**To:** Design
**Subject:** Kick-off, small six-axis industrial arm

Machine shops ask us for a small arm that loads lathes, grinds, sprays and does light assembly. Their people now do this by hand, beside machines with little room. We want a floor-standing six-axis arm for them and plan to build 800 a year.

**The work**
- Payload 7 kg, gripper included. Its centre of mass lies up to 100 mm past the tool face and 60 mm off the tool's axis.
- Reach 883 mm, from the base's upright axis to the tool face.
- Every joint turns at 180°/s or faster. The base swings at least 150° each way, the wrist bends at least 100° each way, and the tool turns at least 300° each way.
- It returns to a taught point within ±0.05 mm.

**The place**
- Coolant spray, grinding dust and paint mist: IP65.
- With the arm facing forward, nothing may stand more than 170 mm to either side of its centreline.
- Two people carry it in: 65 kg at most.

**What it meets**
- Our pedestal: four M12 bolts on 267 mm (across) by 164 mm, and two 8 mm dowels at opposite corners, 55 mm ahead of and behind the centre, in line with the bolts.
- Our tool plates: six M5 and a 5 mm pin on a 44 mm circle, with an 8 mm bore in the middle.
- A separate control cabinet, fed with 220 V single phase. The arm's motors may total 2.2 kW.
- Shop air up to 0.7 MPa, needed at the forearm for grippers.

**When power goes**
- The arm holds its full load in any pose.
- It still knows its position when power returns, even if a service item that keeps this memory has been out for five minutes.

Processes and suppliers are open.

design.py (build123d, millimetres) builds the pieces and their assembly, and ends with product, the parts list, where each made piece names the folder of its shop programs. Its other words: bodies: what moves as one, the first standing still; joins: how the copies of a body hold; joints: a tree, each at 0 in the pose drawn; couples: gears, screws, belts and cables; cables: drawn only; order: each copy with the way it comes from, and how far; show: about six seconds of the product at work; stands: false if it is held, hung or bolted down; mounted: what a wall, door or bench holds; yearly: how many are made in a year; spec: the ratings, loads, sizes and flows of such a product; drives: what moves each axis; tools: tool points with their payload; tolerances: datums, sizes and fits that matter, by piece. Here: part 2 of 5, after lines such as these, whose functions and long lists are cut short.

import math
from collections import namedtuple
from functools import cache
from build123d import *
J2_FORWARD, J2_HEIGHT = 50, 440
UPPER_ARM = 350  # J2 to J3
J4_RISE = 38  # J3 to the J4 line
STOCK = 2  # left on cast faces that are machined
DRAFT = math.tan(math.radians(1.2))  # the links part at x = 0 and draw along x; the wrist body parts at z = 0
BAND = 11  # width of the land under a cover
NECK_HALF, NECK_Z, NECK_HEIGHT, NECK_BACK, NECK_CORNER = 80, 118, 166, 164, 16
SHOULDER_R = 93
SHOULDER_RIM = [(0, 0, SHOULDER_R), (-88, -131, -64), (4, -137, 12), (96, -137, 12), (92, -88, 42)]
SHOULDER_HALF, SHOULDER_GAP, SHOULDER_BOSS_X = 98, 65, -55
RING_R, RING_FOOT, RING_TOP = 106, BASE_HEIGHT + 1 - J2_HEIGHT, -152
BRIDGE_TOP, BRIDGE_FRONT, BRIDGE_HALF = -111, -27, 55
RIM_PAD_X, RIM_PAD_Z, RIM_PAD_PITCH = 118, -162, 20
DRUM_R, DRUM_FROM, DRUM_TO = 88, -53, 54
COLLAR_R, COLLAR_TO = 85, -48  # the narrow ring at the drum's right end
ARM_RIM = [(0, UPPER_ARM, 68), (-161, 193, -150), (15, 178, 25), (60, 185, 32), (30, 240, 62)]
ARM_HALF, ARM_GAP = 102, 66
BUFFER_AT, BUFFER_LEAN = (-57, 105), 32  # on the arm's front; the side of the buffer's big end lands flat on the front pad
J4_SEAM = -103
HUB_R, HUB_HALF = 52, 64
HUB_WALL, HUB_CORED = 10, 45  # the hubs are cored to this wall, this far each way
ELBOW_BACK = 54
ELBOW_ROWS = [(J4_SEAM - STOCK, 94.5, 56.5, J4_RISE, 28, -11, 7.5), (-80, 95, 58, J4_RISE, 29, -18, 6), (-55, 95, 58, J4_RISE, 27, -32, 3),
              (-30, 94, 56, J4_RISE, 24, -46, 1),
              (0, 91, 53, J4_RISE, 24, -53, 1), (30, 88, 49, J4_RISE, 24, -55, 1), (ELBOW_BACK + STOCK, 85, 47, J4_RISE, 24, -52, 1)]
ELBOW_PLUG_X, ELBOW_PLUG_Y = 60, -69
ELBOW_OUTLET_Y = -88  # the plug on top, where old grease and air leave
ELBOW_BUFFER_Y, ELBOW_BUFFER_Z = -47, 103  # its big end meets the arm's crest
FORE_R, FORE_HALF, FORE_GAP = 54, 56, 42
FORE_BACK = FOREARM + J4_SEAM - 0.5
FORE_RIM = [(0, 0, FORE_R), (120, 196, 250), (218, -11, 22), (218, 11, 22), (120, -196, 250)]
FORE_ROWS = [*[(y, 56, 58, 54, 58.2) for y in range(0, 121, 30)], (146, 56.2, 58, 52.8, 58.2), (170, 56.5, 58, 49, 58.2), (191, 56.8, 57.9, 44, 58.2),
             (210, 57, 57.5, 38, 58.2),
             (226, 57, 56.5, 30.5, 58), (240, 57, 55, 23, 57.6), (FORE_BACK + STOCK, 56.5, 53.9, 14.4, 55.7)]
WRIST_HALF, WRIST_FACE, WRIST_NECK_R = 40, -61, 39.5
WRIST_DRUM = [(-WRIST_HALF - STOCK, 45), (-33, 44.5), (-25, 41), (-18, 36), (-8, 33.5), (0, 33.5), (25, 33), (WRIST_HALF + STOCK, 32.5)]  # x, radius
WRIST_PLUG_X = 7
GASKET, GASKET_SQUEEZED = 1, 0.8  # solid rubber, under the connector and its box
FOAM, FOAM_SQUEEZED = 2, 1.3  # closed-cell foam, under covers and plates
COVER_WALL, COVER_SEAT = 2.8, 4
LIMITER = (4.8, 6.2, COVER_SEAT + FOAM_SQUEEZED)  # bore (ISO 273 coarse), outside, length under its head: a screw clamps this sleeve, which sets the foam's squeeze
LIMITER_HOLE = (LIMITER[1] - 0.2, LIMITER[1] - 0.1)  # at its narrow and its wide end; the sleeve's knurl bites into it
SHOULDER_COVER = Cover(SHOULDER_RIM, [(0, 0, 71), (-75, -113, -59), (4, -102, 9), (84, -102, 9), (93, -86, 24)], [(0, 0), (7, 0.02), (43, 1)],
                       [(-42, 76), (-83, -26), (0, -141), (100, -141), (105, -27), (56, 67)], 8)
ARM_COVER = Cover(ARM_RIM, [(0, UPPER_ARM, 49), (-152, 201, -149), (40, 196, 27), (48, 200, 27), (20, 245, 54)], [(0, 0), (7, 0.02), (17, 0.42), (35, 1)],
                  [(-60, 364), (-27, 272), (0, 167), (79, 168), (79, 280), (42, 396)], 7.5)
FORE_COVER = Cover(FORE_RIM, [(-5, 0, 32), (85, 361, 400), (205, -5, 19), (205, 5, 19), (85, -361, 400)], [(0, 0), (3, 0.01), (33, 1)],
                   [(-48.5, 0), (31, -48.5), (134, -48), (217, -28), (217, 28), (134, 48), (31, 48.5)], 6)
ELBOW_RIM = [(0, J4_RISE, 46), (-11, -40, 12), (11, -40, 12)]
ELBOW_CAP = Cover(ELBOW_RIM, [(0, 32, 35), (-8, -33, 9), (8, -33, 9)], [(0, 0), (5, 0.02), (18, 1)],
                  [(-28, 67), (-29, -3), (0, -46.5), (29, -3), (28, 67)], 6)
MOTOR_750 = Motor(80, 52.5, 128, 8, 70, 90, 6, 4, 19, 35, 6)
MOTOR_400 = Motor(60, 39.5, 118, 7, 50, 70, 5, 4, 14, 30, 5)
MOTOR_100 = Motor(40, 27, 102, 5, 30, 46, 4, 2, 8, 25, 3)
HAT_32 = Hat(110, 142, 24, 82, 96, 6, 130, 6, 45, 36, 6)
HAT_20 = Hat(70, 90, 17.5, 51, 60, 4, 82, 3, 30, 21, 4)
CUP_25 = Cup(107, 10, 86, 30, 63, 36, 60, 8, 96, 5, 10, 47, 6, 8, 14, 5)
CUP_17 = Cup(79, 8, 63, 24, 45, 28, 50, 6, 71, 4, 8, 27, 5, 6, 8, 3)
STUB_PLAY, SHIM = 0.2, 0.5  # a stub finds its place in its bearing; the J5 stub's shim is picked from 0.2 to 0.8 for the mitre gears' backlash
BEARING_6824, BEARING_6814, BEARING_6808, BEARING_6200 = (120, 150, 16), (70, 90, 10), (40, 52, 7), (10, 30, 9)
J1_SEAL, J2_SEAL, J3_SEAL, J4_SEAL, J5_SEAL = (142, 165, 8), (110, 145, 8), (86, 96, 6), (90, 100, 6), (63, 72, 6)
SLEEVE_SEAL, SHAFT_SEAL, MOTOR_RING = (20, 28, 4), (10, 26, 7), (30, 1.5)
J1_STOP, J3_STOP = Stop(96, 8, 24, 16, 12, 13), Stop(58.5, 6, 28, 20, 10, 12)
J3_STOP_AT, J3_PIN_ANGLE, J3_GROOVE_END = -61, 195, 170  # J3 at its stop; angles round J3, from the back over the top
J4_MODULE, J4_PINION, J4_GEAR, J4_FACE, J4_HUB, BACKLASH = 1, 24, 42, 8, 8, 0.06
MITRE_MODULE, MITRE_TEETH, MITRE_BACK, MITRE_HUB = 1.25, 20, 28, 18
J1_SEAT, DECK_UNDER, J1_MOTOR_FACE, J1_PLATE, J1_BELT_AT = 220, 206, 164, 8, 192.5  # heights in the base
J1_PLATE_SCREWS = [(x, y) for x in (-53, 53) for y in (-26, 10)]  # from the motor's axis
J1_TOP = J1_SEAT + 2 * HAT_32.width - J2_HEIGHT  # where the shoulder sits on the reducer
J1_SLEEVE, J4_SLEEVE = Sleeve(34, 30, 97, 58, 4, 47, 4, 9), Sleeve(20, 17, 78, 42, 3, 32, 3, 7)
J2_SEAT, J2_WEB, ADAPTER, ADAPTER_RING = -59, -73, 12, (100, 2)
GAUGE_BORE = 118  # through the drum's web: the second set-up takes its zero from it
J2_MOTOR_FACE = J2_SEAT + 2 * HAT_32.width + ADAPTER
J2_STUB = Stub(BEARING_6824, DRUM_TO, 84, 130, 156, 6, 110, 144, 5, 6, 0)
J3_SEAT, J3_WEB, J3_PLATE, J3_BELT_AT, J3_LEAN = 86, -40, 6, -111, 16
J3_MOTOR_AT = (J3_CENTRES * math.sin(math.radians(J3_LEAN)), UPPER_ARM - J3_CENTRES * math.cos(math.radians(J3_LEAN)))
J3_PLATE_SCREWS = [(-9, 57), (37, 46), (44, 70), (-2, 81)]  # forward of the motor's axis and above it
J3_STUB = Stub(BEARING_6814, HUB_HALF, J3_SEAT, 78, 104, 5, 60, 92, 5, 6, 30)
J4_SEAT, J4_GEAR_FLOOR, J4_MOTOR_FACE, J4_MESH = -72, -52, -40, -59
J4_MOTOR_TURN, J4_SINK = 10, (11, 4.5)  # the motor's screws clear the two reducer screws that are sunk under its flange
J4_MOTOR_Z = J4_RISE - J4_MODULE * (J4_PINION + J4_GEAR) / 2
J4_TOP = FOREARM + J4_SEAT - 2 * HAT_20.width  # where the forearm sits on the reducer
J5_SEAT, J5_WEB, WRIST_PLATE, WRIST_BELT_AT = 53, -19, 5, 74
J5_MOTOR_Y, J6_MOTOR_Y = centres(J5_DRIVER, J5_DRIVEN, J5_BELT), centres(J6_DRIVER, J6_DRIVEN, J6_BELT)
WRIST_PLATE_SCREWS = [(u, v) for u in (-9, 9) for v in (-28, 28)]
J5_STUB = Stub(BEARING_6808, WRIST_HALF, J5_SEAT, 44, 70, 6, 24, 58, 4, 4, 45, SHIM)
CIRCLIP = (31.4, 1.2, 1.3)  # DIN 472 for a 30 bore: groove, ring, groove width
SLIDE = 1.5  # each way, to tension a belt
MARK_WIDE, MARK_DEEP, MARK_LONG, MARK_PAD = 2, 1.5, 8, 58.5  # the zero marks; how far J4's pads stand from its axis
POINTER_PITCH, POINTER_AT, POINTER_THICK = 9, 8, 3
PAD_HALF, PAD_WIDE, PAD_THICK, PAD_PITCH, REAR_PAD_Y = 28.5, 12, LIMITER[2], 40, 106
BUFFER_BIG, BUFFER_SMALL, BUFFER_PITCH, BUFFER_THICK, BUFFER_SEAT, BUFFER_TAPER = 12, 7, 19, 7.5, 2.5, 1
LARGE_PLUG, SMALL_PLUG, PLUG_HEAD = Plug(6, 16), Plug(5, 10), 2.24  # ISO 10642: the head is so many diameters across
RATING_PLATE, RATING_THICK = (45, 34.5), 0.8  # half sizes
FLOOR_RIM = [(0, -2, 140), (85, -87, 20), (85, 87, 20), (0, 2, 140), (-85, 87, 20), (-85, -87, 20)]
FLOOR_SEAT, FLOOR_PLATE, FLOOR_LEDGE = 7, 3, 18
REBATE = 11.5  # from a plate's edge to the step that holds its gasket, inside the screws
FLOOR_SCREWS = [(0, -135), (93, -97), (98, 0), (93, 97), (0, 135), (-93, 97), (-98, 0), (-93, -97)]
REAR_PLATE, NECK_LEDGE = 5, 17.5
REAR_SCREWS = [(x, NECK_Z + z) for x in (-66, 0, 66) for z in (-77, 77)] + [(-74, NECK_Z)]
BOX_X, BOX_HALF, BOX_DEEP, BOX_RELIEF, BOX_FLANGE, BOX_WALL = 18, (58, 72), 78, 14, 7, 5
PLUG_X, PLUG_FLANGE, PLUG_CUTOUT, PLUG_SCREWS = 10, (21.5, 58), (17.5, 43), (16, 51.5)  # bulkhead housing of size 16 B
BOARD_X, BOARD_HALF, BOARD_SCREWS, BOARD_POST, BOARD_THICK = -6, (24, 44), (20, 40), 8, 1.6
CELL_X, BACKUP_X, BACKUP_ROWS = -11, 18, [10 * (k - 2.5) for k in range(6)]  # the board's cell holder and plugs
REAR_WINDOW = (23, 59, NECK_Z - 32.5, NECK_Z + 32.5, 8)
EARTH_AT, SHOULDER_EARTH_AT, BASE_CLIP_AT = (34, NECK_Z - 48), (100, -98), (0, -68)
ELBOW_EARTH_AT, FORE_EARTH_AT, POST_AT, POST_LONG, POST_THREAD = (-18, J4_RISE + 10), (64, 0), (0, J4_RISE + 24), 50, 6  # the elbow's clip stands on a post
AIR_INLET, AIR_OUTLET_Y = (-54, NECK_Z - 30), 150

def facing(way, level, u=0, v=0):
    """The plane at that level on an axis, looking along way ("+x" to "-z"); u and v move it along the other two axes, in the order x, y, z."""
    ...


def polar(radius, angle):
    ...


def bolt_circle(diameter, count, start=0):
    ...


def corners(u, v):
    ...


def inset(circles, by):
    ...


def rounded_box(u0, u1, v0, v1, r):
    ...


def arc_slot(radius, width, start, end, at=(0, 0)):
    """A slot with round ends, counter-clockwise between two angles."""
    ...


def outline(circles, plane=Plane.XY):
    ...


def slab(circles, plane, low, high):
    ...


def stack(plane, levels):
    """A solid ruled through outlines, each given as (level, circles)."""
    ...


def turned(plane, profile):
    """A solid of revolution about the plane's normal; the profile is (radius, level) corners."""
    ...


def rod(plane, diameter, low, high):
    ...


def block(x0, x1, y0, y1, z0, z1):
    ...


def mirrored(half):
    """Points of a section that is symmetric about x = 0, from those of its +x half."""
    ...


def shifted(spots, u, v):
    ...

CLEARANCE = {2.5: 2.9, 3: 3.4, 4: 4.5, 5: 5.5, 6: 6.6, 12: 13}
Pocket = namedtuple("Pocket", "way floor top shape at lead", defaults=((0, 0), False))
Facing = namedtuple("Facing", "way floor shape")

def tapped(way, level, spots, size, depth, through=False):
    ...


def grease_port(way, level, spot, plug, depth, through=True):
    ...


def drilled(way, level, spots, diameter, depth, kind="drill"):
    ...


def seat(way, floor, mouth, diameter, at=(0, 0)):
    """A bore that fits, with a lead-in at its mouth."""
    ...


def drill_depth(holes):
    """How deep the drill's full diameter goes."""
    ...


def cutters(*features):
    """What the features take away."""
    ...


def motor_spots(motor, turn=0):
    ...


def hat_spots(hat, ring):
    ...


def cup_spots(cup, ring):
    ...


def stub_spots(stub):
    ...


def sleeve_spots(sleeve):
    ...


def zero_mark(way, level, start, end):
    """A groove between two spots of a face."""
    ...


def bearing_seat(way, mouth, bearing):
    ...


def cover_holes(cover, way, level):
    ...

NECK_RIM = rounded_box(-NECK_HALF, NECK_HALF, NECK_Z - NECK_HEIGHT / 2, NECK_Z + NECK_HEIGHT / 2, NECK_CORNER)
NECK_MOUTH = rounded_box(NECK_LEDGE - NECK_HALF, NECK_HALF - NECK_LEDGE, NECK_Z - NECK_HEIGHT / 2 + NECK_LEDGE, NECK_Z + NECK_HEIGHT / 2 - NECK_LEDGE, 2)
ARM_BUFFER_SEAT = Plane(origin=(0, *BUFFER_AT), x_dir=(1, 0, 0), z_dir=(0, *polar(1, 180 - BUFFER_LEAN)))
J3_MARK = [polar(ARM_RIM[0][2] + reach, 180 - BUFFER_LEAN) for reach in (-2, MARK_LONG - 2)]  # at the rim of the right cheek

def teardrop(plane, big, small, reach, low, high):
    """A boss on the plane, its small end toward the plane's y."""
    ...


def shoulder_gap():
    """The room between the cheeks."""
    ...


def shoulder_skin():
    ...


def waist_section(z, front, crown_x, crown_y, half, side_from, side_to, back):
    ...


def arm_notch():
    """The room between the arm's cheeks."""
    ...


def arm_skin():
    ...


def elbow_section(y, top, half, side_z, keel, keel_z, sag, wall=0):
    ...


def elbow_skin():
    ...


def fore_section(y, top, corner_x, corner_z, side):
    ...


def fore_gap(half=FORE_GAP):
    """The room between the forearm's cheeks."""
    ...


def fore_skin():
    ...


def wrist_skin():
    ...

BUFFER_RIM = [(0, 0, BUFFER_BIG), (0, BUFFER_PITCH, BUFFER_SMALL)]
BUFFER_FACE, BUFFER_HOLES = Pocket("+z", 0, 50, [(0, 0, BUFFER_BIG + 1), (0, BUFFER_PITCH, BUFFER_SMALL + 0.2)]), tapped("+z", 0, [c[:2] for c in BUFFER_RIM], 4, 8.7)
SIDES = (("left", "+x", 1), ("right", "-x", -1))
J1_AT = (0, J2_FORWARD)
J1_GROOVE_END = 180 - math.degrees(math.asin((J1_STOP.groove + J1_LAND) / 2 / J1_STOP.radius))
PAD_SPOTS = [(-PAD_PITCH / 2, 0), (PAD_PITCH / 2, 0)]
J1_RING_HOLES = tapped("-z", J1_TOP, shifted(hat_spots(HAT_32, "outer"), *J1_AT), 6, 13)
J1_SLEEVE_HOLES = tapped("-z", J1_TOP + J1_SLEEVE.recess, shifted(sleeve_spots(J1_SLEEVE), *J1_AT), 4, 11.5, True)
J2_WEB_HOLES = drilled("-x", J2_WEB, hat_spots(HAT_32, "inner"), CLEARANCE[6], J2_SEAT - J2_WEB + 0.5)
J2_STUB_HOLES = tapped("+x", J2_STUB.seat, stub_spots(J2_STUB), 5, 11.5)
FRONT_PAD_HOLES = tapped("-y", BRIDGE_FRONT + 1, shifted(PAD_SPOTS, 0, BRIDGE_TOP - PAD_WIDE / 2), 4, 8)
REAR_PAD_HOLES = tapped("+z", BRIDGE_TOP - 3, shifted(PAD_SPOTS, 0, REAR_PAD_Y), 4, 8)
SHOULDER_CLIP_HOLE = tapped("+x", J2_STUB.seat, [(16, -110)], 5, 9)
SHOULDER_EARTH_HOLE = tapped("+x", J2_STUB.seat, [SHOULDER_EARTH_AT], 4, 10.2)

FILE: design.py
SHOULDER_CUTS = {
    "ring's face": Facing("-z", RING_FOOT, rounded_box(-112, 112, J2_FORWARD - 112, J2_FORWARD + 112, 10)),
    "J1 reducer's pilot": seat("-z", J1_TOP, RING_FOOT, HAT_32.outer, J1_AT),
    "J1 stop's groove": Pocket("-z", RING_FOOT + J1_STOP.length - J1_STOP.held, RING_FOOT - 1, arc_slot(J1_STOP.radius, J1_STOP.groove, 90 - J1_GROOVE_END, 90 + J1_GROOVE_END, J1_AT)),
    "J1 zero mark": zero_mark("-z", RING_FOOT + MARK_DEEP, (1.5 - RING_R, J2_FORWARD), (-RING_R - 2, J2_FORWARD))._replace(top=RING_FOOT - 1),
    "sleeve's recess": seat("-z", J1_TOP + J1_SLEEVE.recess, J1_TOP, J1_SLEEVE.flange, J1_AT),
    "cable way": Pocket("-z", RING_TOP + 1, J1_TOP, J1_SLEEVE.bore, J1_AT),
    "J1 reducer screws": J1_RING_HOLES,
    "sleeve screws": J1_SLEEVE_HOLES,
    **{f"{hand} {name}": feature for hand, way, side in SIDES for name, feature in {
        "cover's face": Pocket(way, side * SHOULDER_HALF, side * (RING_R + 1), rounded_box(-115, 155, RING_TOP - 1.5, 115, 11)),
        "rim pad": Facing(way, side * RIM_PAD_X, rounded_box(J2_FORWARD - 22, J2_FORWARD + 22, RIM_PAD_Z - 12, RIM_PAD_Z + 12, 5)),
        "cover screws": cover_holes(SHOULDER_COVER, way, side * SHOULDER_HALF),
        "rim pad's holes": tapped(way, side * RIM_PAD_X, [(J2_FORWARD + k * RIM_PAD_PITCH / 2, RIM_PAD_Z) for k in (-1, 1)], 5, 10)}.items()},
    "stub's face": Pocket("+x", J2_STUB.seat, SHOULDER_HALF + 1, J2_STUB.flange + 4),
    "clip's seat": Pocket("+x", J2_STUB.seat, J2_STUB.seat + 4, 22, SHOULDER_CLIP_HOLE.spots[0]),
    "earth lug's seat": Pocket("+x", J2_STUB.seat, J2_STUB.seat + 4, 22, SHOULDER_EARTH_AT),
    "stub's pilot": seat("+x", SHOULDER_GAP - 2, J2_STUB.seat, J2_STUB.pilot),
    "J2 reducer's pilot": seat("+x", J2_SEAT, SHOULDER_BOSS_X, HAT_32.inner),
    "stub screws": J2_STUB_HOLES,
    "clip screw": SHOULDER_CLIP_HOLE,
    "earth screw": SHOULDER_EARTH_HOLE,
    "web's back": Pocket("-x", J2_WEB, J2_WEB - 4, HAT_32.inner + 4),
    "J2 reducer screws": J2_WEB_HOLES,
    "front pad's seat": Pocket("-y", FRONT_PAD_HOLES.level, BRIDGE_FRONT - 4,
                               rounded_box(-PAD_HALF - 2.5, PAD_HALF + 2.5, BRIDGE_TOP - PAD_WIDE - 1, BRIDGE_TOP + 8, 5.5)),
    "front pad screws": FRONT_PAD_HOLES,
    "J2 zero mark": zero_mark("-y", 1 - SHOULDER_R, (SHOULDER_BOSS_X - MARK_LONG - 1, 0), (SHOULDER_BOSS_X + 1, 0)),
    "rear pad's seat": Pocket("+z", REAR_PAD_HOLES.level, BRIDGE_TOP + 1, rounded_box(-PAD_HALF - 5, PAD_HALF + 5, REAR_PAD_Y - 11, REAR_PAD_Y + 11, 10.5)),
    "rear pad screws": REAR_PAD_HOLES,
}
SHOULDER_POCKET = [(y + math.copysign(4, J2_FORWARD - y), z + 6, 7) if r == 1 else (y, z, r) for y, z, r in inset(SHOULDER_RIM, BAND)]  # it clears the two lowest screws


@cache
def shoulder_room():
    """The pockets of both cheeks and the cable way between them."""
    with BuildPart() as room:
        for side in (-1, 1):
            add(stack(Plane.YZ, [(side * (SHOULDER_GAP + 8), inset(SHOULDER_POCKET, 1)), (side * (SHOULDER_HALF + STOCK), SHOULDER_POCKET)]))
        add(rod(Plane.YZ, 2 * SHOULDER_R - 8, SHOULDER_GAP, J2_STUB.seat + STOCK), mode=Mode.SUBTRACT)
        for spot in SHOULDER_CLIP_HOLE.spots + SHOULDER_EARTH_HOLE.spots:
            add(turned(facing("+x", 0, *spot), [(0, SHOULDER_GAP), (11, SHOULDER_GAP), (8, J2_STUB.seat + STOCK), (0, J2_STUB.seat + STOCK)]),
                mode=Mode.SUBTRACT)
        add(rod(Plane.YZ, HAT_32.inner + 2, J2_WEB - STOCK, -SHOULDER_GAP), mode=Mode.SUBTRACT)
        add(slab(rounded_box(6, 94, RING_TOP, BRIDGE_TOP - 8, 10), Plane.YZ, -SHOULDER_GAP - 20, SHOULDER_GAP + 26))
        add(rod(Plane.YZ, J2_STUB.pilot - 2 * STOCK, SHOULDER_GAP - 1, SHOULDER_HALF))
        add(rod(Plane.YZ, 64, J2_WEB - 10, SHOULDER_BOSS_X + 1))
        add(turned(facing("+z", 0, *J1_AT), [(0, J1_TOP - STOCK), (HAT_32.outer / 2 - 3, J1_TOP - STOCK), (HAT_32.outer / 2 - STOCK, RING_FOOT - STOCK - 1),
                                             (0, RING_FOOT - STOCK - 1)]))
    return room.part


def make_shoulder():
    with BuildPart() as shoulder:
        add(shoulder_skin())
        add(shoulder_gap(), mode=Mode.SUBTRACT)
        add(shoulder_room(), mode=Mode.SUBTRACT)
        add(cutters(*SHOULDER_CUTS.values()), mode=Mode.SUBTRACT)
    return shoulder.part


# ---------------------------------------------------------------- upper arm
J3_AT = (0, UPPER_ARM)
J3_MOTOR_PLANE = Plane(origin=(-J3_SEAT, *J3_MOTOR_AT), x_dir=(0, -1, 0), z_dir=(-1, 0, 0))
J2_RING_HOLES = tapped("-x", J2_MOTOR_FACE, hat_spots(HAT_32, "outer"), 6, 11)
J3_FLANGE_HOLES = tapped("-x", -J3_SEAT, shifted(cup_spots(CUP_25, "flange"), *J3_AT), 5, 12)
J3_PLATE_HOLES = tapped("-x", -J3_SEAT, [tuple(J3_MOTOR_PLANE.from_local_coords(spot))[1:] for spot in J3_PLATE_SCREWS], 5, 11.5)
J3_STUB_HOLES = tapped("+x", J3_SEAT, shifted(stub_spots(J3_STUB), *J3_AT), 5, 12.5)
ARM_CLIP_HOLE = tapped("+x", J3_SEAT, [(60, 268)], 5, 9)
J3_PIN_HOLE = drilled("+x", J3_SEAT, shifted([polar(J3_STOP.radius, J3_PIN_ANGLE)], *J3_AT), J3_STOP.pin, J3_SEAT - ARM_GAP + 0.5, "ream")
ARM_CUTS = {
    **{f"{hand} cover's face": Facing(way, side * ARM_HALF, inset(ARM_RIM, -4)) for hand, way, side in SIDES},
    **{f"{hand} cover screws": cover_holes(ARM_COVER, way, side * ARM_HALF) for hand, way, side in SIDES},
    "drum's right face": Pocket("-x", DRUM_FROM, DRUM_FROM - 4, 2 * DRUM_R - 4),
    "J2 seal's seat": seat("-x", DRUM_FROM + J2_SEAL[2], DRUM_FROM, J2_SEAL[1]),
    "J2 reducer's pilot": seat("-x", J2_MOTOR_FACE, DRUM_FROM + J2_SEAL[2], HAT_32.outer),
    "gauge bore": Pocket("-x", J2_MOTOR_FACE + 17, J2_MOTOR_FACE - 1, GAUGE_BORE),
    "J3 drive's floor": Pocket("-x", -J3_SEAT, -ARM_HALF - 1, inset(ARM_RIM, BAND)),
    "J3 reducer's pilot": seat("-x", -ARM_GAP + 2, -J3_SEAT, CUP_25.body, J3_AT),
    "J2 reducer screws": J2_RING_HOLES,
    "J3 reducer screws": J3_FLANGE_HOLES,
    "motor plate screws": J3_PLATE_HOLES,
    "drum's left face": Pocket("+x", DRUM_TO, DRUM_TO + 4, 2 * DRUM_R - 4),
    "J2 bearing's seat": bearing_seat("+x", DRUM_TO, BEARING_6824),
    "stub's face": Pocket("+x", J3_SEAT, ARM_HALF + 1, J3_STUB.flange + 4, J3_AT),
    "clip's seat": Pocket("+x", J3_SEAT, J3_SEAT + 4, 22, ARM_CLIP_HOLE.spots[0]),
    "stub's pilot": seat("+x", ARM_GAP - 2, J3_SEAT, J3_STUB.pilot, J3_AT),
    "stub screws": J3_STUB_HOLES,
    "clip screw": ARM_CLIP_HOLE,
    "stop pin's way": Pocket("+x", J3_SEAT, ARM_HALF + 1, J3_STOP.pin + 3, J3_PIN_HOLE.spots[0]),
    "J3 stop pin": J3_PIN_HOLE,
}


def arm_mark(x, y, z):
    """A zero mark from that point of the arm toward +x, cut square to the buffer's seat."""
    _, across, level = ARM_BUFFER_SEAT.to_local_coords(Vector(x, y, z))
    return zero_mark("+z", level, (x, across), (x + MARK_LONG, across))


ARM_FRONT_CUTS = {"buffer's seat": BUFFER_FACE, "buffer screws": BUFFER_HOLES, "J2 zero mark": arm_mark(DRUM_FROM - 3, 0.5 - COLLAR_R, 0),
                  "J3 zero mark": arm_mark(-ARM_GAP - MARK_LONG, *shifted([polar(ARM_RIM[0][2] + 0.5, 180 - BUFFER_LEAN)], *J3_AT)[0])}
J3_MOTOR_ROOM = [(21, 177, 13), (65, 177, 13), (J3_MOTOR_AT[0], J3_MOTOR_AT[1] + 2, 41.5)]
NECK_ROOM = [(80, -56, 25, -34, 35, 10, 54, 71), (115, -39, 34, -19, 45, 16, 55, 76), (145, -21, 50, -9, 62, 18, 57, 80), (180, -8, 60, 0, 72, 18, 60, 83)]
# The waist's hollow reaches down into the wedges before and behind the drum: outline, x from and to.
WEDGE_ROOMS = [([(-69, 53, 6), (0, 0, -80), (-28, 84, 6), (-49, 84, 6)], -10, 10), ([(58, 65, 6), (58, 84, 6), (28, 84, 6), (0, 0, -80)], -22, 20)]

@cache
def arm_room():
    """The drum's bore, the hollow waist, the J3 motor's room and the cheeks' pockets."""
    out = ARM_HALF + STOCK + 1
    with BuildPart() as room:
        add(stack(Plane.YZ, [(-J3_SEAT - STOCK, inset(ARM_RIM, BAND + 2)), (-out, inset(ARM_RIM, BAND + 1.5))]))
        add(stack(Plane.YZ, [(ARM_GAP + 8, inset(ARM_RIM, BAND + 1)), (out, inset(ARM_RIM, BAND))]))
        add(rod(facing("+x", 0, *J3_AT), J3_STUB.flange + 16, ARM_GAP, J3_SEAT + STOCK), mode=Mode.SUBTRACT)
        add(slab(J3_MOTOR_ROOM, Plane.YZ, -J3_SEAT - STOCK - 1, ARM_HALF - 10))
        add(rod(facing("+x", 0, *ARM_RIM[3][:2]), 2 * (ARM_RIM[3][2] - 6), -ARM_GAP - 4, ARM_GAP + 10))  # an even wall at the back of the fork's root
        with BuildSketch(Plane.XZ) as crotch:
            Polygon((42, 220), (80, 220), (80, 286), (71, 286), (42, 234), align=None)
            Polygon((-42, 220), (-42, 234), (-62, 268), (-70, 268), (-70, 220), align=None)
        hollows = extrude(crotch.sketch, amount=100, both=True, mode=Mode.PRIVATE) & slab(inset(ARM_RIM, BAND + 2), Plane.YZ, -out, out)
        add(hollows - block(0, out, -100, 6, 0, UPPER_ARM))  # the left cheek's front stays thick: the crest is fed through it
        add(turned(facing("+x", 0, *ARM_CLIP_HOLE.spots[0]), [(0, 56), (11, 56), (8, J3_SEAT + STOCK), (0, J3_SEAT + STOCK)]), mode=Mode.SUBTRACT)
        add(slab(shifted(rounded_box(0, 30, -7.5, 7.5, 2), *ARM_CLIP_HOLE.spots[0]), Plane.YZ, 50, J3_SEAT - 5), mode=Mode.SUBTRACT)  # the rib that feeds the clip's boss
        add(Solid.make_loft([waist_section(*row) for row in NECK_ROOM]))
        add([slab(rim, Plane.YZ, start, end) for rim, start, end in WEDGE_ROOMS])
        add(teardrop(ARM_BUFFER_SEAT, 6, 6, BUFFER_PITCH, -15, 0), mode=Mode.SUBTRACT)  # the buffer's screw holes stay blind
        add(slab(rounded_box(10, 60, 40, 100, 10), Plane.YZ, J2_MOTOR_FACE + 15.5, DRUM_TO - 19.5))
        add(slab(rounded_box(J2_MOTOR_FACE + 16, DRUM_TO - 22, -22, 20, 5), Plane.XY, 60, NECK_ROOM[0][0] + 2))  # no fin stands between the drum's room and the waist's
        left, gauge, right = HAT_32.outer / 2 - STOCK, GAUGE_BORE / 2 - STOCK, BEARING_6824[1] / 2 - 4
        add(turned(Plane.YZ, [(0, DRUM_FROM - STOCK - 1), (left, DRUM_FROM - STOCK - 1), (left, J2_MOTOR_FACE - STOCK), (gauge, J2_MOTOR_FACE - STOCK),
                              (gauge, J2_MOTOR_FACE + 15), (78, J2_MOTOR_FACE + 18),
                              (78, DRUM_TO - 24), (right, DRUM_TO - 20), (right, DRUM_TO + STOCK + 1), (0, DRUM_TO + STOCK + 1)]))
        add(rod(facing("+x", 0, *J3_AT), CUP_25.body - 2 * STOCK, -J3_SEAT - 4, -ARM_GAP + 1))
        add(rod(facing("+x", 0, *J3_AT), J3_STUB.pilot - 2 * STOCK, ARM_GAP - 1, J3_SEAT + 4))
    return room.part


def make_upper_arm():
    with BuildPart() as arm:
        add(arm_skin())
        add(arm_notch(), mode=Mode.SUBTRACT)
        add(arm_room(), mode=Mode.SUBTRACT)
        add(cutters(*ARM_CUTS.values()), mode=Mode.SUBTRACT)
        add([ARM_BUFFER_SEAT * cutter for cutter in cutters(*ARM_FRONT_CUTS.values())], mode=Mode.SUBTRACT)
    return arm.part


# ---------------------------------------------------------------- elbow housing
J4_AT, J4_MOTOR_AT, J4_CLOCKED = (0, J4_RISE), (0, J4_MOTOR_Z), 15
J4_CIRCLE = bolt_circle(HAT_20.inner_circle, 12, J4_CLOCKED)
J4_SPOTS, J4_SUNK_SPOTS = J4_CIRCLE[:7] + J4_CIRCLE[11:], [J4_CIRCLE[7], J4_CIRCLE[10]]  # the pinion takes the place of the lowest two
J4_MOTOR_CORNERS = shifted(bolt_circle(39.4, 4, 45 + J4_MOTOR_TURN), *J4_MOTOR_AT)
J3_GROOVE_START = J3_PIN_ANGLE + J3_STOP_AT + math.degrees((J3_STOP.groove - J3_STOP.sleeve) / 2 / J3_STOP.radius)
J3_WEB_HOLES = drilled("-x", CUP_25.reach - J3_SEAT, cup_spots(CUP_25, "output"), CLEARANCE[6], J3_WEB + J3_SEAT - CUP_25.reach + 0.5)
J4_WEB_HOLES = drilled("-y", J4_SEAT, shifted(J4_SPOTS + J4_SUNK_SPOTS, *J4_AT), CLEARANCE[4], J4_MOTOR_FACE - J4_SEAT + 0.5)
J4_MOTOR_HOLES = tapped("+y", J4_MOTOR_FACE, shifted(motor_spots(MOTOR_100, J4_MOTOR_TURN), *J4_MOTOR_AT), 4, 8.2)
POST_HOLE = tapped("+y", J4_MOTOR_FACE, [POST_AT], 5, POST_THREAD + 1)
ELBOW_EARTH_HOLE = tapped("+y", J4_MOTOR_FACE, [ELBOW_EARTH_AT], 4, 7.5)
ELBOW_OUTLET = grease_port("+z", ELBOW_ROWS[1][1], (0, ELBOW_OUTLET_Y), SMALL_PLUG, 12)
ELBOW_BUFFER_RIM = [(0, ELBOW_BUFFER_Y - v, r) for _, v, r in BUFFER_RIM]
ELBOW_PORT = grease_port("+x", ELBOW_PLUG_X, (ELBOW_PLUG_Y, J4_RISE), LARGE_PLUG, LARGE_PLUG.length + 1.5, False)
ELBOW_CUTS = {
    "J4 seam": Facing("-y", J4_SEAM, rounded_box(-62, 62, J4_RISE - 62, J4_RISE + 62, 10)),
    "J4 seal's seat": seat("-y", J4_SEAM + J4_SEAL[2], J4_SEAM, J4_SEAL[1], J4_AT),
    "J4 reducer's room": Pocket("-y", J4_SEAT - 3, J4_SEAM + J4_SEAL[2] - 1, J4_SEAL[1] - 2.5, J4_AT),
    "J4 reducer's pilot": seat("-y", J4_SEAT, J4_SEAT - 3, HAT_20.inner, J4_AT),
    "gear's room": Pocket("-y", J4_GEAR_FLOOR, J4_SEAT - 1, J4_MODULE * (J4_GEAR + 5), J4_AT),
    "sleeve seal's seat": seat("-y", J4_GEAR_FLOOR + SLEEVE_SEAL[2], J4_GEAR_FLOOR, SLEEVE_SEAL[1], J4_AT),
    "sleeve's way": Pocket("-y", J4_MOTOR_FACE + 3, J4_GEAR_FLOOR, J4_SLEEVE.outside + 2, J4_AT),
    "motor's pilot": Pocket("-y", J4_MOTOR_FACE + 3, J4_SEAT - 4, MOTOR_100.spigot, J4_MOTOR_AT),
    "J4 reducer screws": J4_WEB_HOLES,
    "cap's face": Facing("+y", ELBOW_BACK, rounded_box(-52, 52, -58, 90, 10)),
    "web's face": Pocket("+y", J4_MOTOR_FACE, J4_MOTOR_FACE + 4, 68, J4_AT),
    "motor's face": Pocket("+y", J4_MOTOR_FACE, J4_MOTOR_FACE + 4, [(*spot, 7.5) for spot in J4_MOTOR_CORNERS]),
    "motor O-ring's recess": Pocket("+y", J4_MOTOR_FACE - 0.75 * MOTOR_RING[1], J4_MOTOR_FACE + 1, MOTOR_RING[0] + 2.8 * MOTOR_RING[1], J4_MOTOR_AT),
    "sunk reducer screws": drilled("+y", J4_MOTOR_FACE + STOCK, shifted(J4_SUNK_SPOTS, *J4_AT), J4_SINK[0], J4_SINK[1] + STOCK, "sink"),
    "clip's post": POST_HOLE,
    "earth screw": ELBOW_EARTH_HOLE,
    "motor screws": J4_MOTOR_HOLES,
    "cap screws": cover_holes(ELBOW_CAP, "+y", ELBOW_BACK),
    **{f"{hand} hub": Facing(way, side * HUB_HALF, rounded_box(-62, 62, -62, 62, 10)) for hand, way, side in SIDES},
    "J3 seal's seat": seat("-x", J3_SEAL[2] - HUB_HALF, -HUB_HALF, J3_SEAL[1]),
    "J3 reducer's room": Pocket("-x", J3_WEB_HOLES.level - 3, -HUB_HALF, CUP_25.body + 3),
    "J3 output's pilot": seat("-x", J3_WEB_HOLES.level, J3_WEB_HOLES.level - 3, CUP_25.output),
    "J3 output screws": J3_WEB_HOLES,
    "J3 bearing's seat": bearing_seat("+x", HUB_HALF, BEARING_6814),
    "web's back": Pocket("+x", J3_WEB, 0, CUP_25.out_circle + 15),
    "grease plug": ELBOW_PORT,
    "grease outlet": ELBOW_OUTLET,
    "J3 stop's groove": Pocket("+x", J3_SEAT - J3_STOP.length - 1.5, HUB_HALF + 1, arc_slot(J3_STOP.radius, J3_STOP.groove, J3_GROOVE_START, J3_GROOVE_END)),
    "J3 zero mark": zero_mark("-x", 1.5 - HUB_HALF, *J3_MARK),
    "J4 zero mark": zero_mark("+x", MARK_PAD, (J4_SEAM - 1, J4_RISE), (J4_SEAM + MARK_LONG + 1, J4_RISE)),
    "buffer's seat": Facing("+z", ELBOW_BUFFER_Z, inset(ELBOW_BUFFER_RIM, -3)),
    "buffer screws": tapped("+z", ELBOW_BUFFER_Z, [c[:2] for c in ELBOW_BUFFER_RIM], 4, BUFFER_HOLES.depth),
}
ELBOW_MOUTH = inset([ELBOW_RIM[0], *shifted(ELBOW_RIM[1:], 0, 1)], 10)
GREASE_WAY = drilled("+x", ELBOW_PLUG_X - drill_depth(ELBOW_PORT), ELBOW_PORT.spots, 3, 18)  # from the plug to the J4 gears


@cache
def elbow_room():
    """The room for the J4 motor and the harness, and the bores as cast."""
    with BuildPart() as room:
        add(Solid.make_loft([elbow_section(*row, wall=7) for row in ELBOW_ROWS[2:]]))
        add(rod(Plane.YZ, 2 * (HUB_R - HUB_WALL), -HUB_CORED, HUB_CORED))
        add(block(-70, 70, J4_MOTOR_FACE + STOCK, ELBOW_BACK - 12, -70, 100), mode=Mode.INTERSECT)
        add(turned(Plane.YZ, [(0, J3_WEB + STOCK), (32, J3_WEB + STOCK), (50, -47), (50, -70), (0, -70)]), mode=Mode.SUBTRACT)
        add(slab(ELBOW_MOUTH, Plane.XZ, -ELBOW_BACK - STOCK - 1, -ELBOW_BACK + 20))
        add([rod(facing("+y", 0, *spot), 10.8, ELBOW_BACK - 15, ELBOW_BACK + STOCK + 1) for spot in ELBOW_CAP.screws], mode=Mode.SUBTRACT)  # they back the gasket's ears
        ways = (J4_MOTOR_HOLES.spots[1], J4_MOTOR_CORNERS[3])  # to the motor's lower screw, and for its corner
        add([rod(facing("+y", 0, *spot), 17, ELBOW_BACK - 20, ELBOW_BACK + STOCK + 1) for spot in ways])
        add(turned(Plane.YZ, [(0, 20), (35, 20), (35, 48), (41, 51), (41, HUB_HALF + STOCK + 1), (0, HUB_HALF + STOCK + 1)]))
        add(turned(Plane.YZ, [(0, J3_WEB + 16), (12, J3_WEB + 16), (12, -55), (42, -55), (42.5, -HUB_HALF - STOCK - 1), (0, -HUB_HALF - STOCK - 1)]))
        add(turned(facing("+y", 0, *J4_AT), [(0, J4_GEAR_FLOOR - STOCK), (20, J4_GEAR_FLOOR - STOCK), (21, J4_SEAT - 5), (46, J4_SEAT - 5),
                                             (46.5, J4_SEAM - STOCK - 1), (0, J4_SEAM - STOCK - 1)]))
        add(rod(facing("+y", 0, *J4_MOTOR_AT), MOTOR_100.spigot - 2 * STOCK, J4_SEAT - 6, J4_MOTOR_FACE + 3))
    return room.part


def make_elbow_housing():
    with BuildPart() as elbow:
        add(elbow_skin())
        add(elbow_room(), mode=Mode.SUBTRACT)
        add(cutters(*ELBOW_CUTS.values(), GREASE_WAY), mode=Mode.SUBTRACT)
    return elbow.part


# ---------------------------------------------------------------- forearm
J4_RING_HOLES = tapped("+y", J4_TOP, hat_spots(HAT_20, "outer"), 3, 8.5)
J4_SLEEVE_HOLES = tapped("+y", J4_TOP - J4_SLEEVE.recess, sleeve_spots(J4_SLEEVE), 3, 8.5, True)
J5_FLANGE_HOLES = tapped("-x", -J5_SEAT, cup_spots(CUP_17, "flange"), 4, 7.1)
J5_STUB_HOLES = tapped("+x", J5_SEAT, stub_spots(J5_STUB), 4, 6.7)
J5_PLATE_HOLES = tapped("-x", -FORE_HALF, shifted(WRIST_PLATE_SCREWS, J5_MOTOR_Y, 0), 4, 8.2)
J6_PLATE_HOLES = tapped("+x", FORE_HALF, shifted(WRIST_PLATE_SCREWS, J6_MOTOR_Y, 0), 4, 8.2)
AIR_PORT = tapped("+z", 55.5, [(0, AIR_OUTLET_Y)], 10, 7, True)
FORE_EARTH_HOLE = tapped("+x", FORE_HALF, [FORE_EARTH_AT], 4, 7.5)
FORE_CUTS = {
    **{f"{hand} {name}": feature for hand, way, side in SIDES for name, feature in {
        "cover's face": Pocket(way, side * FORE_HALF, side * (FORE_HALF + 4),
                               rounded_box(-70, FORE_BACK - MARK_LONG - 0.5 if side > 0 else FORE_BACK + 12, -70, 70, 11)),
        "flange's seat": Pocket(way, side * J5_SEAT, side * (FORE_HALF + 1), CUP_17.flange + 3),
        "cover screws": cover_holes(FORE_COVER, way, side * FORE_HALF)}.items()},
    "J5 reducer's pilot": seat("-x", 1 - FORE_GAP, -J5_SEAT, CUP_17.body),
    "stub's pilot": seat("+x", FORE_GAP - 1, J5_SEAT, J5_STUB.pilot),
    "J5 reducer screws": J5_FLANGE_HOLES,
    "stub screws": J5_STUB_HOLES,
    "J5 motor plate screws": J5_PLATE_HOLES,
    "J6 motor plate screws": J6_PLATE_HOLES,
    "J4 zero mark": zero_mark("+x", MARK_PAD, (FORE_BACK - MARK_LONG - 1, 0), (FORE_BACK + 1, 0)),
    "J4 seam": Facing("+y", FORE_BACK, rounded_box(-62, 62, -62, 62, 10)),
    "J4 reducer's pilot": seat("+y", J4_TOP, FORE_BACK, HAT_20.outer),
    "sleeve's recess": seat("+y", J4_SLEEVE_HOLES.level, J4_TOP, J4_SLEEVE.flange),
    "cable way": drilled("+y", J4_SLEEVE_HOLES.level, [(0, 0)], J4_SLEEVE.bore, 8.5),
    "J4 reducer screws": J4_RING_HOLES,
    "sleeve screws": J4_SLEEVE_HOLES,
    "air fitting's seat": Pocket("+z", AIR_PORT.level, AIR_PORT.level + 3, 16, AIR_PORT.spots[0]),
    "air fitting": AIR_PORT,
    "earth screw": FORE_EARTH_HOLE,
    "J5 zero mark": zero_mark("+z", FORE_ROWS[0][3] + 0.5, (-FORE_GAP - MARK_LONG, 0), (-FORE_GAP, 0)),
}
FORE_ROOM = [(40, 50, 43, 48, 43.2), (120, 50, 43, 48, 43.2), (170, 50, 43, 45, 43.2), (210, 50, 43, 38, 43.2), (J4_SLEEVE_HOLES.level - 8, 47, 40, 25, 43)]
FORE_WINDOW = [(96, -28, 14), (120, 196, 239), (217, -10, 12), (217, 10, 12), (120, -196, 239), (96, 28, 14)]


@cache
def fore_room():
    """The room for both wrist motors, open to each side, and the J5 bores as cast."""
    with BuildPart() as room:
        add(Solid.make_loft([fore_section(*row) for row in FORE_ROOM]))
        add(Pos(0, 7.5, 0) * fore_gap(FORE_HALF), mode=Mode.SUBTRACT)
        for side, motor_y in ((-1, J5_MOTOR_Y), (1, J6_MOTOR_Y)):
            window = slab(FORE_WINDOW, Plane.YZ, *sorted((side * 38, side * (FORE_HALF + 4))))
            ledges = [slab(rounded_box(motor_y - 18, motor_y + 18, *sorted((up * 23, up * 60)), 6), Plane.YZ, -70, 70) for up in (-1, 1)]
            add(window.cut(*ledges))
        add(rod(Plane.YZ, CUP_17.body - 2 * STOCK, -FORE_HALF - 4, 1 - FORE_GAP))
        add(rod(Plane.YZ, J5_STUB.pilot - 2 * STOCK, FORE_GAP - 1, FORE_HALF + 4))
    return room.part


def make_forearm():
    with BuildPart() as forearm:
        add(fore_skin())
        add(fore_gap(), mode=Mode.SUBTRACT)
        add(fore_room(), mode=Mode.SUBTRACT)
        add(cutters(*FORE_CUTS.values()), mode=Mode.SUBTRACT)
    return forearm.part


# ---------------------------------------------------------------- wrist body
J5_OUTPUT = CUP_17.reach - J5_SEAT
J5_SPOTS = [(z, y) for y, z in cup_spots(CUP_17, "output")]  # none on the J6 line, where the mitre gear turns
J6_BEARINGS_END = -MITRE_BACK - 2 * BEARING_6200[2]
J5_WEB_HOLES = drilled("-x", J5_OUTPUT, J5_SPOTS, CLEARANCE[5], J5_WEB - J5_OUTPUT + 0.5)
J6_FLANGE_HOLES = tapped("-y", WRIST_FACE, cup_spots(CUP_17, "flange"), 4, 7.5)
WRIST_PORT = grease_port("-z", -33.5, (WRIST_PLUG_X, 2), SMALL_PLUG, 12)
WRIST_OUTLET = WRIST_PORT._replace(way="+z", level=-WRIST_PORT.level)  # old grease and air leave here
WRIST_CUTS = {
    **{f"{hand} face": Facing(way, side * WRIST_HALF, rounded_box(-48, 48, -48, 48, 10)) for hand, way, side in SIDES},
    "J5 seal's seat": seat("-x", J5_SEAL[2] - WRIST_HALF, -WRIST_HALF, J5_SEAL[1]),
    "J5 reducer's room": Pocket("-x", J5_OUTPUT - 3, -WRIST_HALF, CUP_17.body + 2),
    "J5 output's pilot": seat("-x", J5_OUTPUT, J5_OUTPUT - 3, CUP_17.output),
    "J5 output screws": J5_WEB_HOLES,
    "J5 bearing's seat": bearing_seat("+x", WRIST_HALF, BEARING_6808),
    "web's back": Pocket("+x", J5_WEB, J5_WEB + 4, CUP_17.out_circle + 12),
    "J6 reducer's face": Facing("-y", WRIST_FACE, rounded_box(-44, 44, -44, 44, 10)),
    "J6 reducer's pilot": seat("-y", WRIST_FACE + CUP_17.deep + 1, WRIST_FACE, CUP_17.cover),
    "shaft bearings' seat": seat("-y", -MITRE_BACK, WRIST_FACE + CUP_17.deep + 1, BEARING_6200[1]),
    "mitre gear's way": Pocket("-y", -18, -MITRE_BACK - 1, 27.5),
    "J6 reducer screws": J6_FLANGE_HOLES,
    "grease plug": WRIST_PORT,
    "grease outlet": WRIST_OUTLET,
    "J5 zero mark": zero_mark("+z", WRIST_DRUM[0][1], (-WRIST_HALF, 0), (MARK_LONG - WRIST_HALF, 0)),
}


@cache
def wrist_room():
    """The gear chamber and its three mouths as cast."""
    with BuildPart() as room:
        add(turned(Plane.YZ, [(0, -WRIST_HALF - STOCK - 1), (31, -WRIST_HALF - STOCK - 1), (30.5, J5_OUTPUT - 5), (7, J5_OUTPUT - 5), (7, J5_WEB + STOCK),
                              (21, J5_WEB + STOCK), (23.5, J5_WEB + 6), (24, WRIST_HALF + STOCK + 1), (0, WRIST_HALF + STOCK + 1)]))
        add(turned(facing("+y", 0), [(0, WRIST_FACE - STOCK - 1), (23, WRIST_FACE - STOCK - 1), (22.5, WRIST_FACE + 5), (13, WRIST_FACE + 5), (12, -10),
                                     (0, -10)]))
    return room.part


def make_wrist_body():
    with BuildPart() as wrist:
        add(wrist_skin())
        add(wrist_room(), mode=Mode.SUBTRACT)
        add(cutters(*WRIST_CUTS.values()), mode=Mode.SUBTRACT)
        add(rod(facing("-y", J6_BEARINGS_END), CIRCLIP[0], 0, CIRCLIP[2]), mode=Mode.SUBTRACT)
    return wrist.part


# ================================================================ covers and gaskets
def cover_levels(cover, wall=0):
    """The cover's outlines from its rim outward, or those of the room inside it."""
    levels = [(x, [tuple(a + (b - a) * share for a, b in zip(p, q)) for p, q in zip(cover.rim, cover.face)]) for x, share in cover.levels]
    height, face = levels.pop()
    if wall:
        return [(x, inset(circles, wall * (1.15 if x else 1))) for x, circles in levels] + [(height - wall, inset(face, wall * 0.6))]
    return levels + [(height - 1.5, inset(face, -0.8)), (height - 0.4, inset(face, 0.2)), (height, inset(face, 1.5))]


@cache
def cover_outside(cover_name):
    """A cover as one solid, its rim on x = 0, with the pockets of its screws."""
    cover = COVERS[cover_name]
    top = cover.levels[-1][0] + 1
    with BuildPart() as outside:
        add(stack(Plane.YZ, cover_levels(cover)))
        add([turned(facing("+x", 0, *spot), [(0, -1), (LIMITER_HOLE[0] / 2, -1), (LIMITER_HOLE[1] / 2, COVER_SEAT), (cover.pocket, COVER_SEAT),
                                             (cover.pocket + top * DRAFT, top), (0, top)]) for spot in cover.screws], mode=Mode.SUBTRACT)
    return outside.part


@cache
def cover_room(cover_name):
    cover = COVERS[cover_name]
    top, boss = cover.levels[-1][0], cover.pocket + COVER_WALL - 0.6
    with BuildPart() as room:
        add(stack(Plane.YZ, cover_levels(cover, COVER_WALL)))
        add([turned(facing("+x", 0, *spot), [(0, -1), (boss, -1), (boss + top * DRAFT, top), (0, top)]) for spot in cover.screws], mode=Mode.SUBTRACT)
    return room.part


COVERS = {"shoulder": SHOULDER_COVER, "arm": ARM_COVER, "forearm": FORE_COVER, "elbow": ELBOW_CAP}


def shell(cover_name, hand=1):
    with BuildPart() as cover:
        add(cover_outside(cover_name))
        add(cover_room(cover_name), mode=Mode.SUBTRACT)
        if hand < 0:
            mirror(about=Plane.YZ, mode=Mode.REPLACE)
    return cover.part


def make_left_shoulder_cover():
    return shell("shoulder")


def make_right_shoulder_cover():
    return shell("shoulder", -1)


def make_left_arm_cover():
    return shell("arm")


def make_right_arm_cover():
    return shell("arm", -1)


def make_forearm_cover():
    return shell("forearm")


def make_elbow_cap():
    return shell("elbow")


def gasket(rim, band, screws, ear=6, hole=LIMITER[1], thickness=FOAM):
    """A flat band inside the rim, with an ear at each screw."""
    with BuildPart() as flat:
        with BuildSketch():
            add(Face(outline(rim)))
            add(Face(outline(inset(rim, band))).cut(*[Pos(*spot) * Face(Wire.make_circle(ear)) for spot in screws]), mode=Mode.SUBTRACT)
            with Locations(*screws):
                Circle(hole / 2, mode=Mode.SUBTRACT)
        extrude(amount=thickness)
    return flat.part


def make_shoulder_gasket():
    return gasket(SHOULDER_RIM, 5, SHOULDER_COVER.screws)


def make_arm_gasket():
    return gasket(ARM_RIM, 5, ARM_COVER.screws)


def make_forearm_gasket():
    return gasket(FORE_RIM, 4.5, FORE_COVER.screws)


def make_elbow_gasket():
    return gasket(ELBOW_RIM, 4.5, ELBOW_CAP.screws)


def make_floor_gasket():
    return plate(inset(FLOOR_RIM, REBATE + 0.3), FOAM, windows=[inset(FLOOR_RIM, FLOOR_LEDGE - 1)])


def make_rear_gasket():
    return plate(inset(NECK_RIM, REBATE + 0.3), FOAM, windows=[inset(NECK_MOUTH, -1)])


BOX_RIM = rounded_box(-BOX_HALF[0], BOX_HALF[0], -BOX_HALF[1], BOX_HALF[1], 6)
BOX_SCREWS = corners(BOX_HALF[0] - 6, BOX_HALF[1] - 6)


def make_box_gasket():
    return gasket(BOX_RIM, 5, BOX_SCREWS, 12, 4.3, GASKET)


PLUG_RIM = rounded_box(-PLUG_FLANGE[0], PLUG_FLANGE[0], -PLUG_FLANGE[1], PLUG_FLANGE[1], 4)


def make_connector_gasket():
    u, v = PLUG_CUTOUT
    return plate(PLUG_RIM, GASKET, [(corners(*PLUG_SCREWS), 4.3)], [rounded_box(-u, u, -v, v, 5.5)])

# ================================================================ plates
def plate(rim, thickness, holes=(), windows=(), slots=(), slot_size=0, slot_angle=0, machined=()):
    """A laser-cut plate on z = 0: holes are (spots, diameter), windows outlines, and machined what is drilled afterwards."""
    with BuildPart() as flat:
        with BuildSketch():
            add(Face(outline(rim)))
            for spots, diameter in holes:
                with Locations(*spots):
                    Circle(diameter / 2, mode=Mode.SUBTRACT)
            for window in windows:
                add(Face(outline(window)), mode=Mode.SUBTRACT)
            if slots:
                with Locations(*slots):
                    SlotCenterToCenter(2 * SLIDE, CLEARANCE[slot_size], rotation=slot_angle, mode=Mode.SUBTRACT)
        extrude(amount=thickness)
        if machined:
            add(cutters(*machined), mode=Mode.SUBTRACT)
    return flat.part


def through(thickness, spots, size):
    return tapped("+z", thickness, spots, size, thickness + 0.5, True)


J1_MOTOR_HOLES = through(J1_PLATE, motor_spots(MOTOR_750), 6)
J3_MOTOR_HOLES = through(J3_PLATE, motor_spots(MOTOR_400), 5)
WRIST_MOTOR_HOLES = through(WRIST_PLATE, motor_spots(MOTOR_100, 90), 4)
BOX_HOLES = through(REAR_PLATE, shifted(BOX_SCREWS, BOX_X, NECK_Z), 4)
BOARD_HOLES = through(REAR_PLATE, shifted(corners(*BOARD_SCREWS), BOARD_X, NECK_Z), 3)
AIR_HOLE = through(REAR_PLATE, [AIR_INLET], 10)
EARTH_HOLE = through(REAR_PLATE, [EARTH_AT], 4)
POINTER_SPOTS = [(-POINTER_PITCH / 2, 0), (POINTER_PITCH / 2, 0)]


def make_floor_plate():
    return plate(inset(FLOOR_RIM, 0.5), FLOOR_PLATE, [(FLOOR_SCREWS, CLEARANCE[4])])


def make_rear_plate():
    return plate(NECK_RIM, REAR_PLATE, [(REAR_SCREWS, CLEARANCE[4])], [rounded_box(*REAR_WINDOW)], machined=[BOX_HOLES, BOARD_HOLES, AIR_HOLE, EARTH_HOLE])


def make_rating_plate():
    u, v = RATING_PLATE
    return plate(rounded_box(-u, u, -v, v, 1.5), RATING_THICK, [(corners(u - 5, v - 5), CLEARANCE[2.5])])


def make_j5_shim():
    with BuildPart() as flat:
        with BuildSketch():
            Circle(J5_STUB.flange / 2)
            Circle(J5_STUB.pilot / 2 + 0.25, mode=Mode.SUBTRACT)
            with Locations(*stub_spots(J5_STUB)):
                Circle(CLEARANCE[J5_STUB.screw] / 2, mode=Mode.SUBTRACT)
        extrude(amount=SHIM)
    return flat.part


def make_zero_pointer():
    return plate([(-6, -3.5, 3), (6, -3.5, 3), (6, 2.5, 3), (0, 7, 1.5), (-6, 2.5, 3)], POINTER_THICK, [(POINTER_SPOTS, CLEARANCE[3])])


def make_j1_motor_plate():
    rim = mirrored([(32, -34, 9), (53, -28, 10), (53, 12, 10), (31, 33, 9)])
    return plate(rim, J1_PLATE, [([(0, 0)], MOTOR_750.spigot + 0.3)], (), J1_PLATE_SCREWS, 6, 90, [J1_MOTOR_HOLES])


def make_j3_motor_plate():
    rim = [(-24, -24, 6.5), (24.5, -24.5, 6), (44.5, 72, 7), (-1.5, 83.5, 7), (-24.5, 24.5, 6)]
    return plate(rim, J3_PLATE, [([(0, 0)], MOTOR_400.spigot + 0.3)], (), J3_PLATE_SCREWS, 5, 90 - J3_LEAN, [J3_MOTOR_HOLES])


def make_wrist_motor_plate():
    rim = mirrored([(10.5, -28, 5.5), (16.5, -16.5, 6), (16.5, 16.5, 6), (10.5, 28, 5.5)])
    return plate(rim, WRIST_PLATE, [([(0, 0)], MOTOR_100.spigot + 0.3)], (), WRIST_PLATE_SCREWS, 4, 0, [WRIST_MOTOR_HOLES])


def make_battery_board():
    u, v = BOARD_HALF
    return plate(rounded_box(-u, u, -v, v, 2), BOARD_THICK, [(corners(*BOARD_SCREWS), 3.2), (shifted([(6, 23.2), (-6, -23.2)], CELL_X, 0), 2.6)])


# ================================================================ connector box, buffer and stop pad
BOX_BACK = 12  # the connector's screw holes stay blind
PLUG_HOLES = tapped("+z", BOX_DEEP, shifted(corners(*PLUG_SCREWS), PLUG_X, 0), 4, 7.4)
BOX_CUTS = {
    "flange": Facing("-z", 0, inset(BOX_RIM, -4)),
    "box screws": drilled("-z", 0, BOX_SCREWS, CLEARANCE[4], BOX_FLANGE + 0.5),
    "back": Facing("+z", BOX_DEEP, BOX_RIM),
    "connector's cut-out": Pocket("+z", BOX_DEEP - BOX_BACK - 0.5, BOX_DEEP + 1,
                                  rounded_box(PLUG_X - PLUG_CUTOUT[0], PLUG_X + PLUG_CUTOUT[0], -PLUG_CUTOUT[1], PLUG_CUTOUT[1], 5.5)),
    "connector screws": PLUG_HOLES,
}


def box_section(by):
    """The box's section, with a relief in each corner for a screw."""
    u, v = BOX_HALF
    corner = [(u - 8, v - BOX_RELIEF - 8, 7), (u - BOX_RELIEF + 5, v - BOX_RELIEF + 5, -5.5), (u - BOX_RELIEF - 8, v - 8, 7)]
    upper = corner + [(-a, b, r) for a, b, r in reversed(corner)]
    return inset(upper + [(-a, -b, r) for a, b, r in upper], by)


@cache
def box_skin():
    with BuildPart() as box:
        add(stack(Plane.XY, [(-STOCK, inset(BOX_RIM, -0.2)), (BOX_FLANGE, BOX_RIM)]))
        add(stack(Plane.XY, [(BOX_FLANGE - 1, box_section(0)), (BOX_DEEP + STOCK, box_section(BOX_DEEP * DRAFT))]))
    return box.part


def box_room():
    return stack(Plane.XY, [(-STOCK, box_section(BOX_WALL - 0.5)), (BOX_DEEP - BOX_BACK, box_section(BOX_WALL + BOX_DEEP * DRAFT))])


def make_connector_box():
    with BuildPart() as box:
        add(box_skin())
        add(box_room(), mode=Mode.SUBTRACT)
        add(cutters(*BOX_CUTS.values()), mode=Mode.SUBTRACT)
    return box.part


def buffer_outside():
    with BuildPart() as outside:
        add(stack(Plane.XY, [(0, BUFFER_RIM), (BUFFER_THICK, inset(BUFFER_RIM, BUFFER_TAPER))]))
        fillet(outside.faces().sort_by(Axis.Z)[-1].edges(), 1)
        add([turned(facing("+z", 0, u, v), [(0, BUFFER_SEAT), (3.9, BUFFER_SEAT), (4.1, BUFFER_THICK), (0, BUFFER_THICK)]) for u, v, _ in BUFFER_RIM],
            mode=Mode.SUBTRACT)
    return outside.part


def buffer_holes():
    return Compound([turned(facing("+z", 0, u, v), [(0, 0), (2.3, 0), (2.2, BUFFER_SEAT), (0, BUFFER_SEAT)]) for u, v, _ in BUFFER_RIM])


def make_buffer():
    with BuildPart() as buffer:
        add(buffer_outside())
        add(buffer_holes(), mode=Mode.SUBTRACT)
    return buffer.part


def pad_outside():
    rim = rounded_box(-PAD_HALF, PAD_HALF, -PAD_WIDE / 2, PAD_WIDE / 2, 3)
    with BuildPart() as outside:
        add(stack(Plane.XY, [(0, rim), (PAD_THICK, inset(rim, 0.2))]))
        fillet(outside.faces().sort_by(Axis.Z)[-1].edges(), 1)
    return outside.part


def pad_holes():
    return Compound([turned(facing("+z", 0, *spot), [(0, 0), (LIMITER_HOLE[1] / 2, 0), (LIMITER_HOLE[0] / 2, PAD_THICK), (0, PAD_THICK)])
                     for spot in PAD_SPOTS])


def make_stop_pad():
    with BuildPart() as pad:
        add(pad_outside())
        add(pad_holes(), mode=Mode.SUBTRACT)
    return pad.part
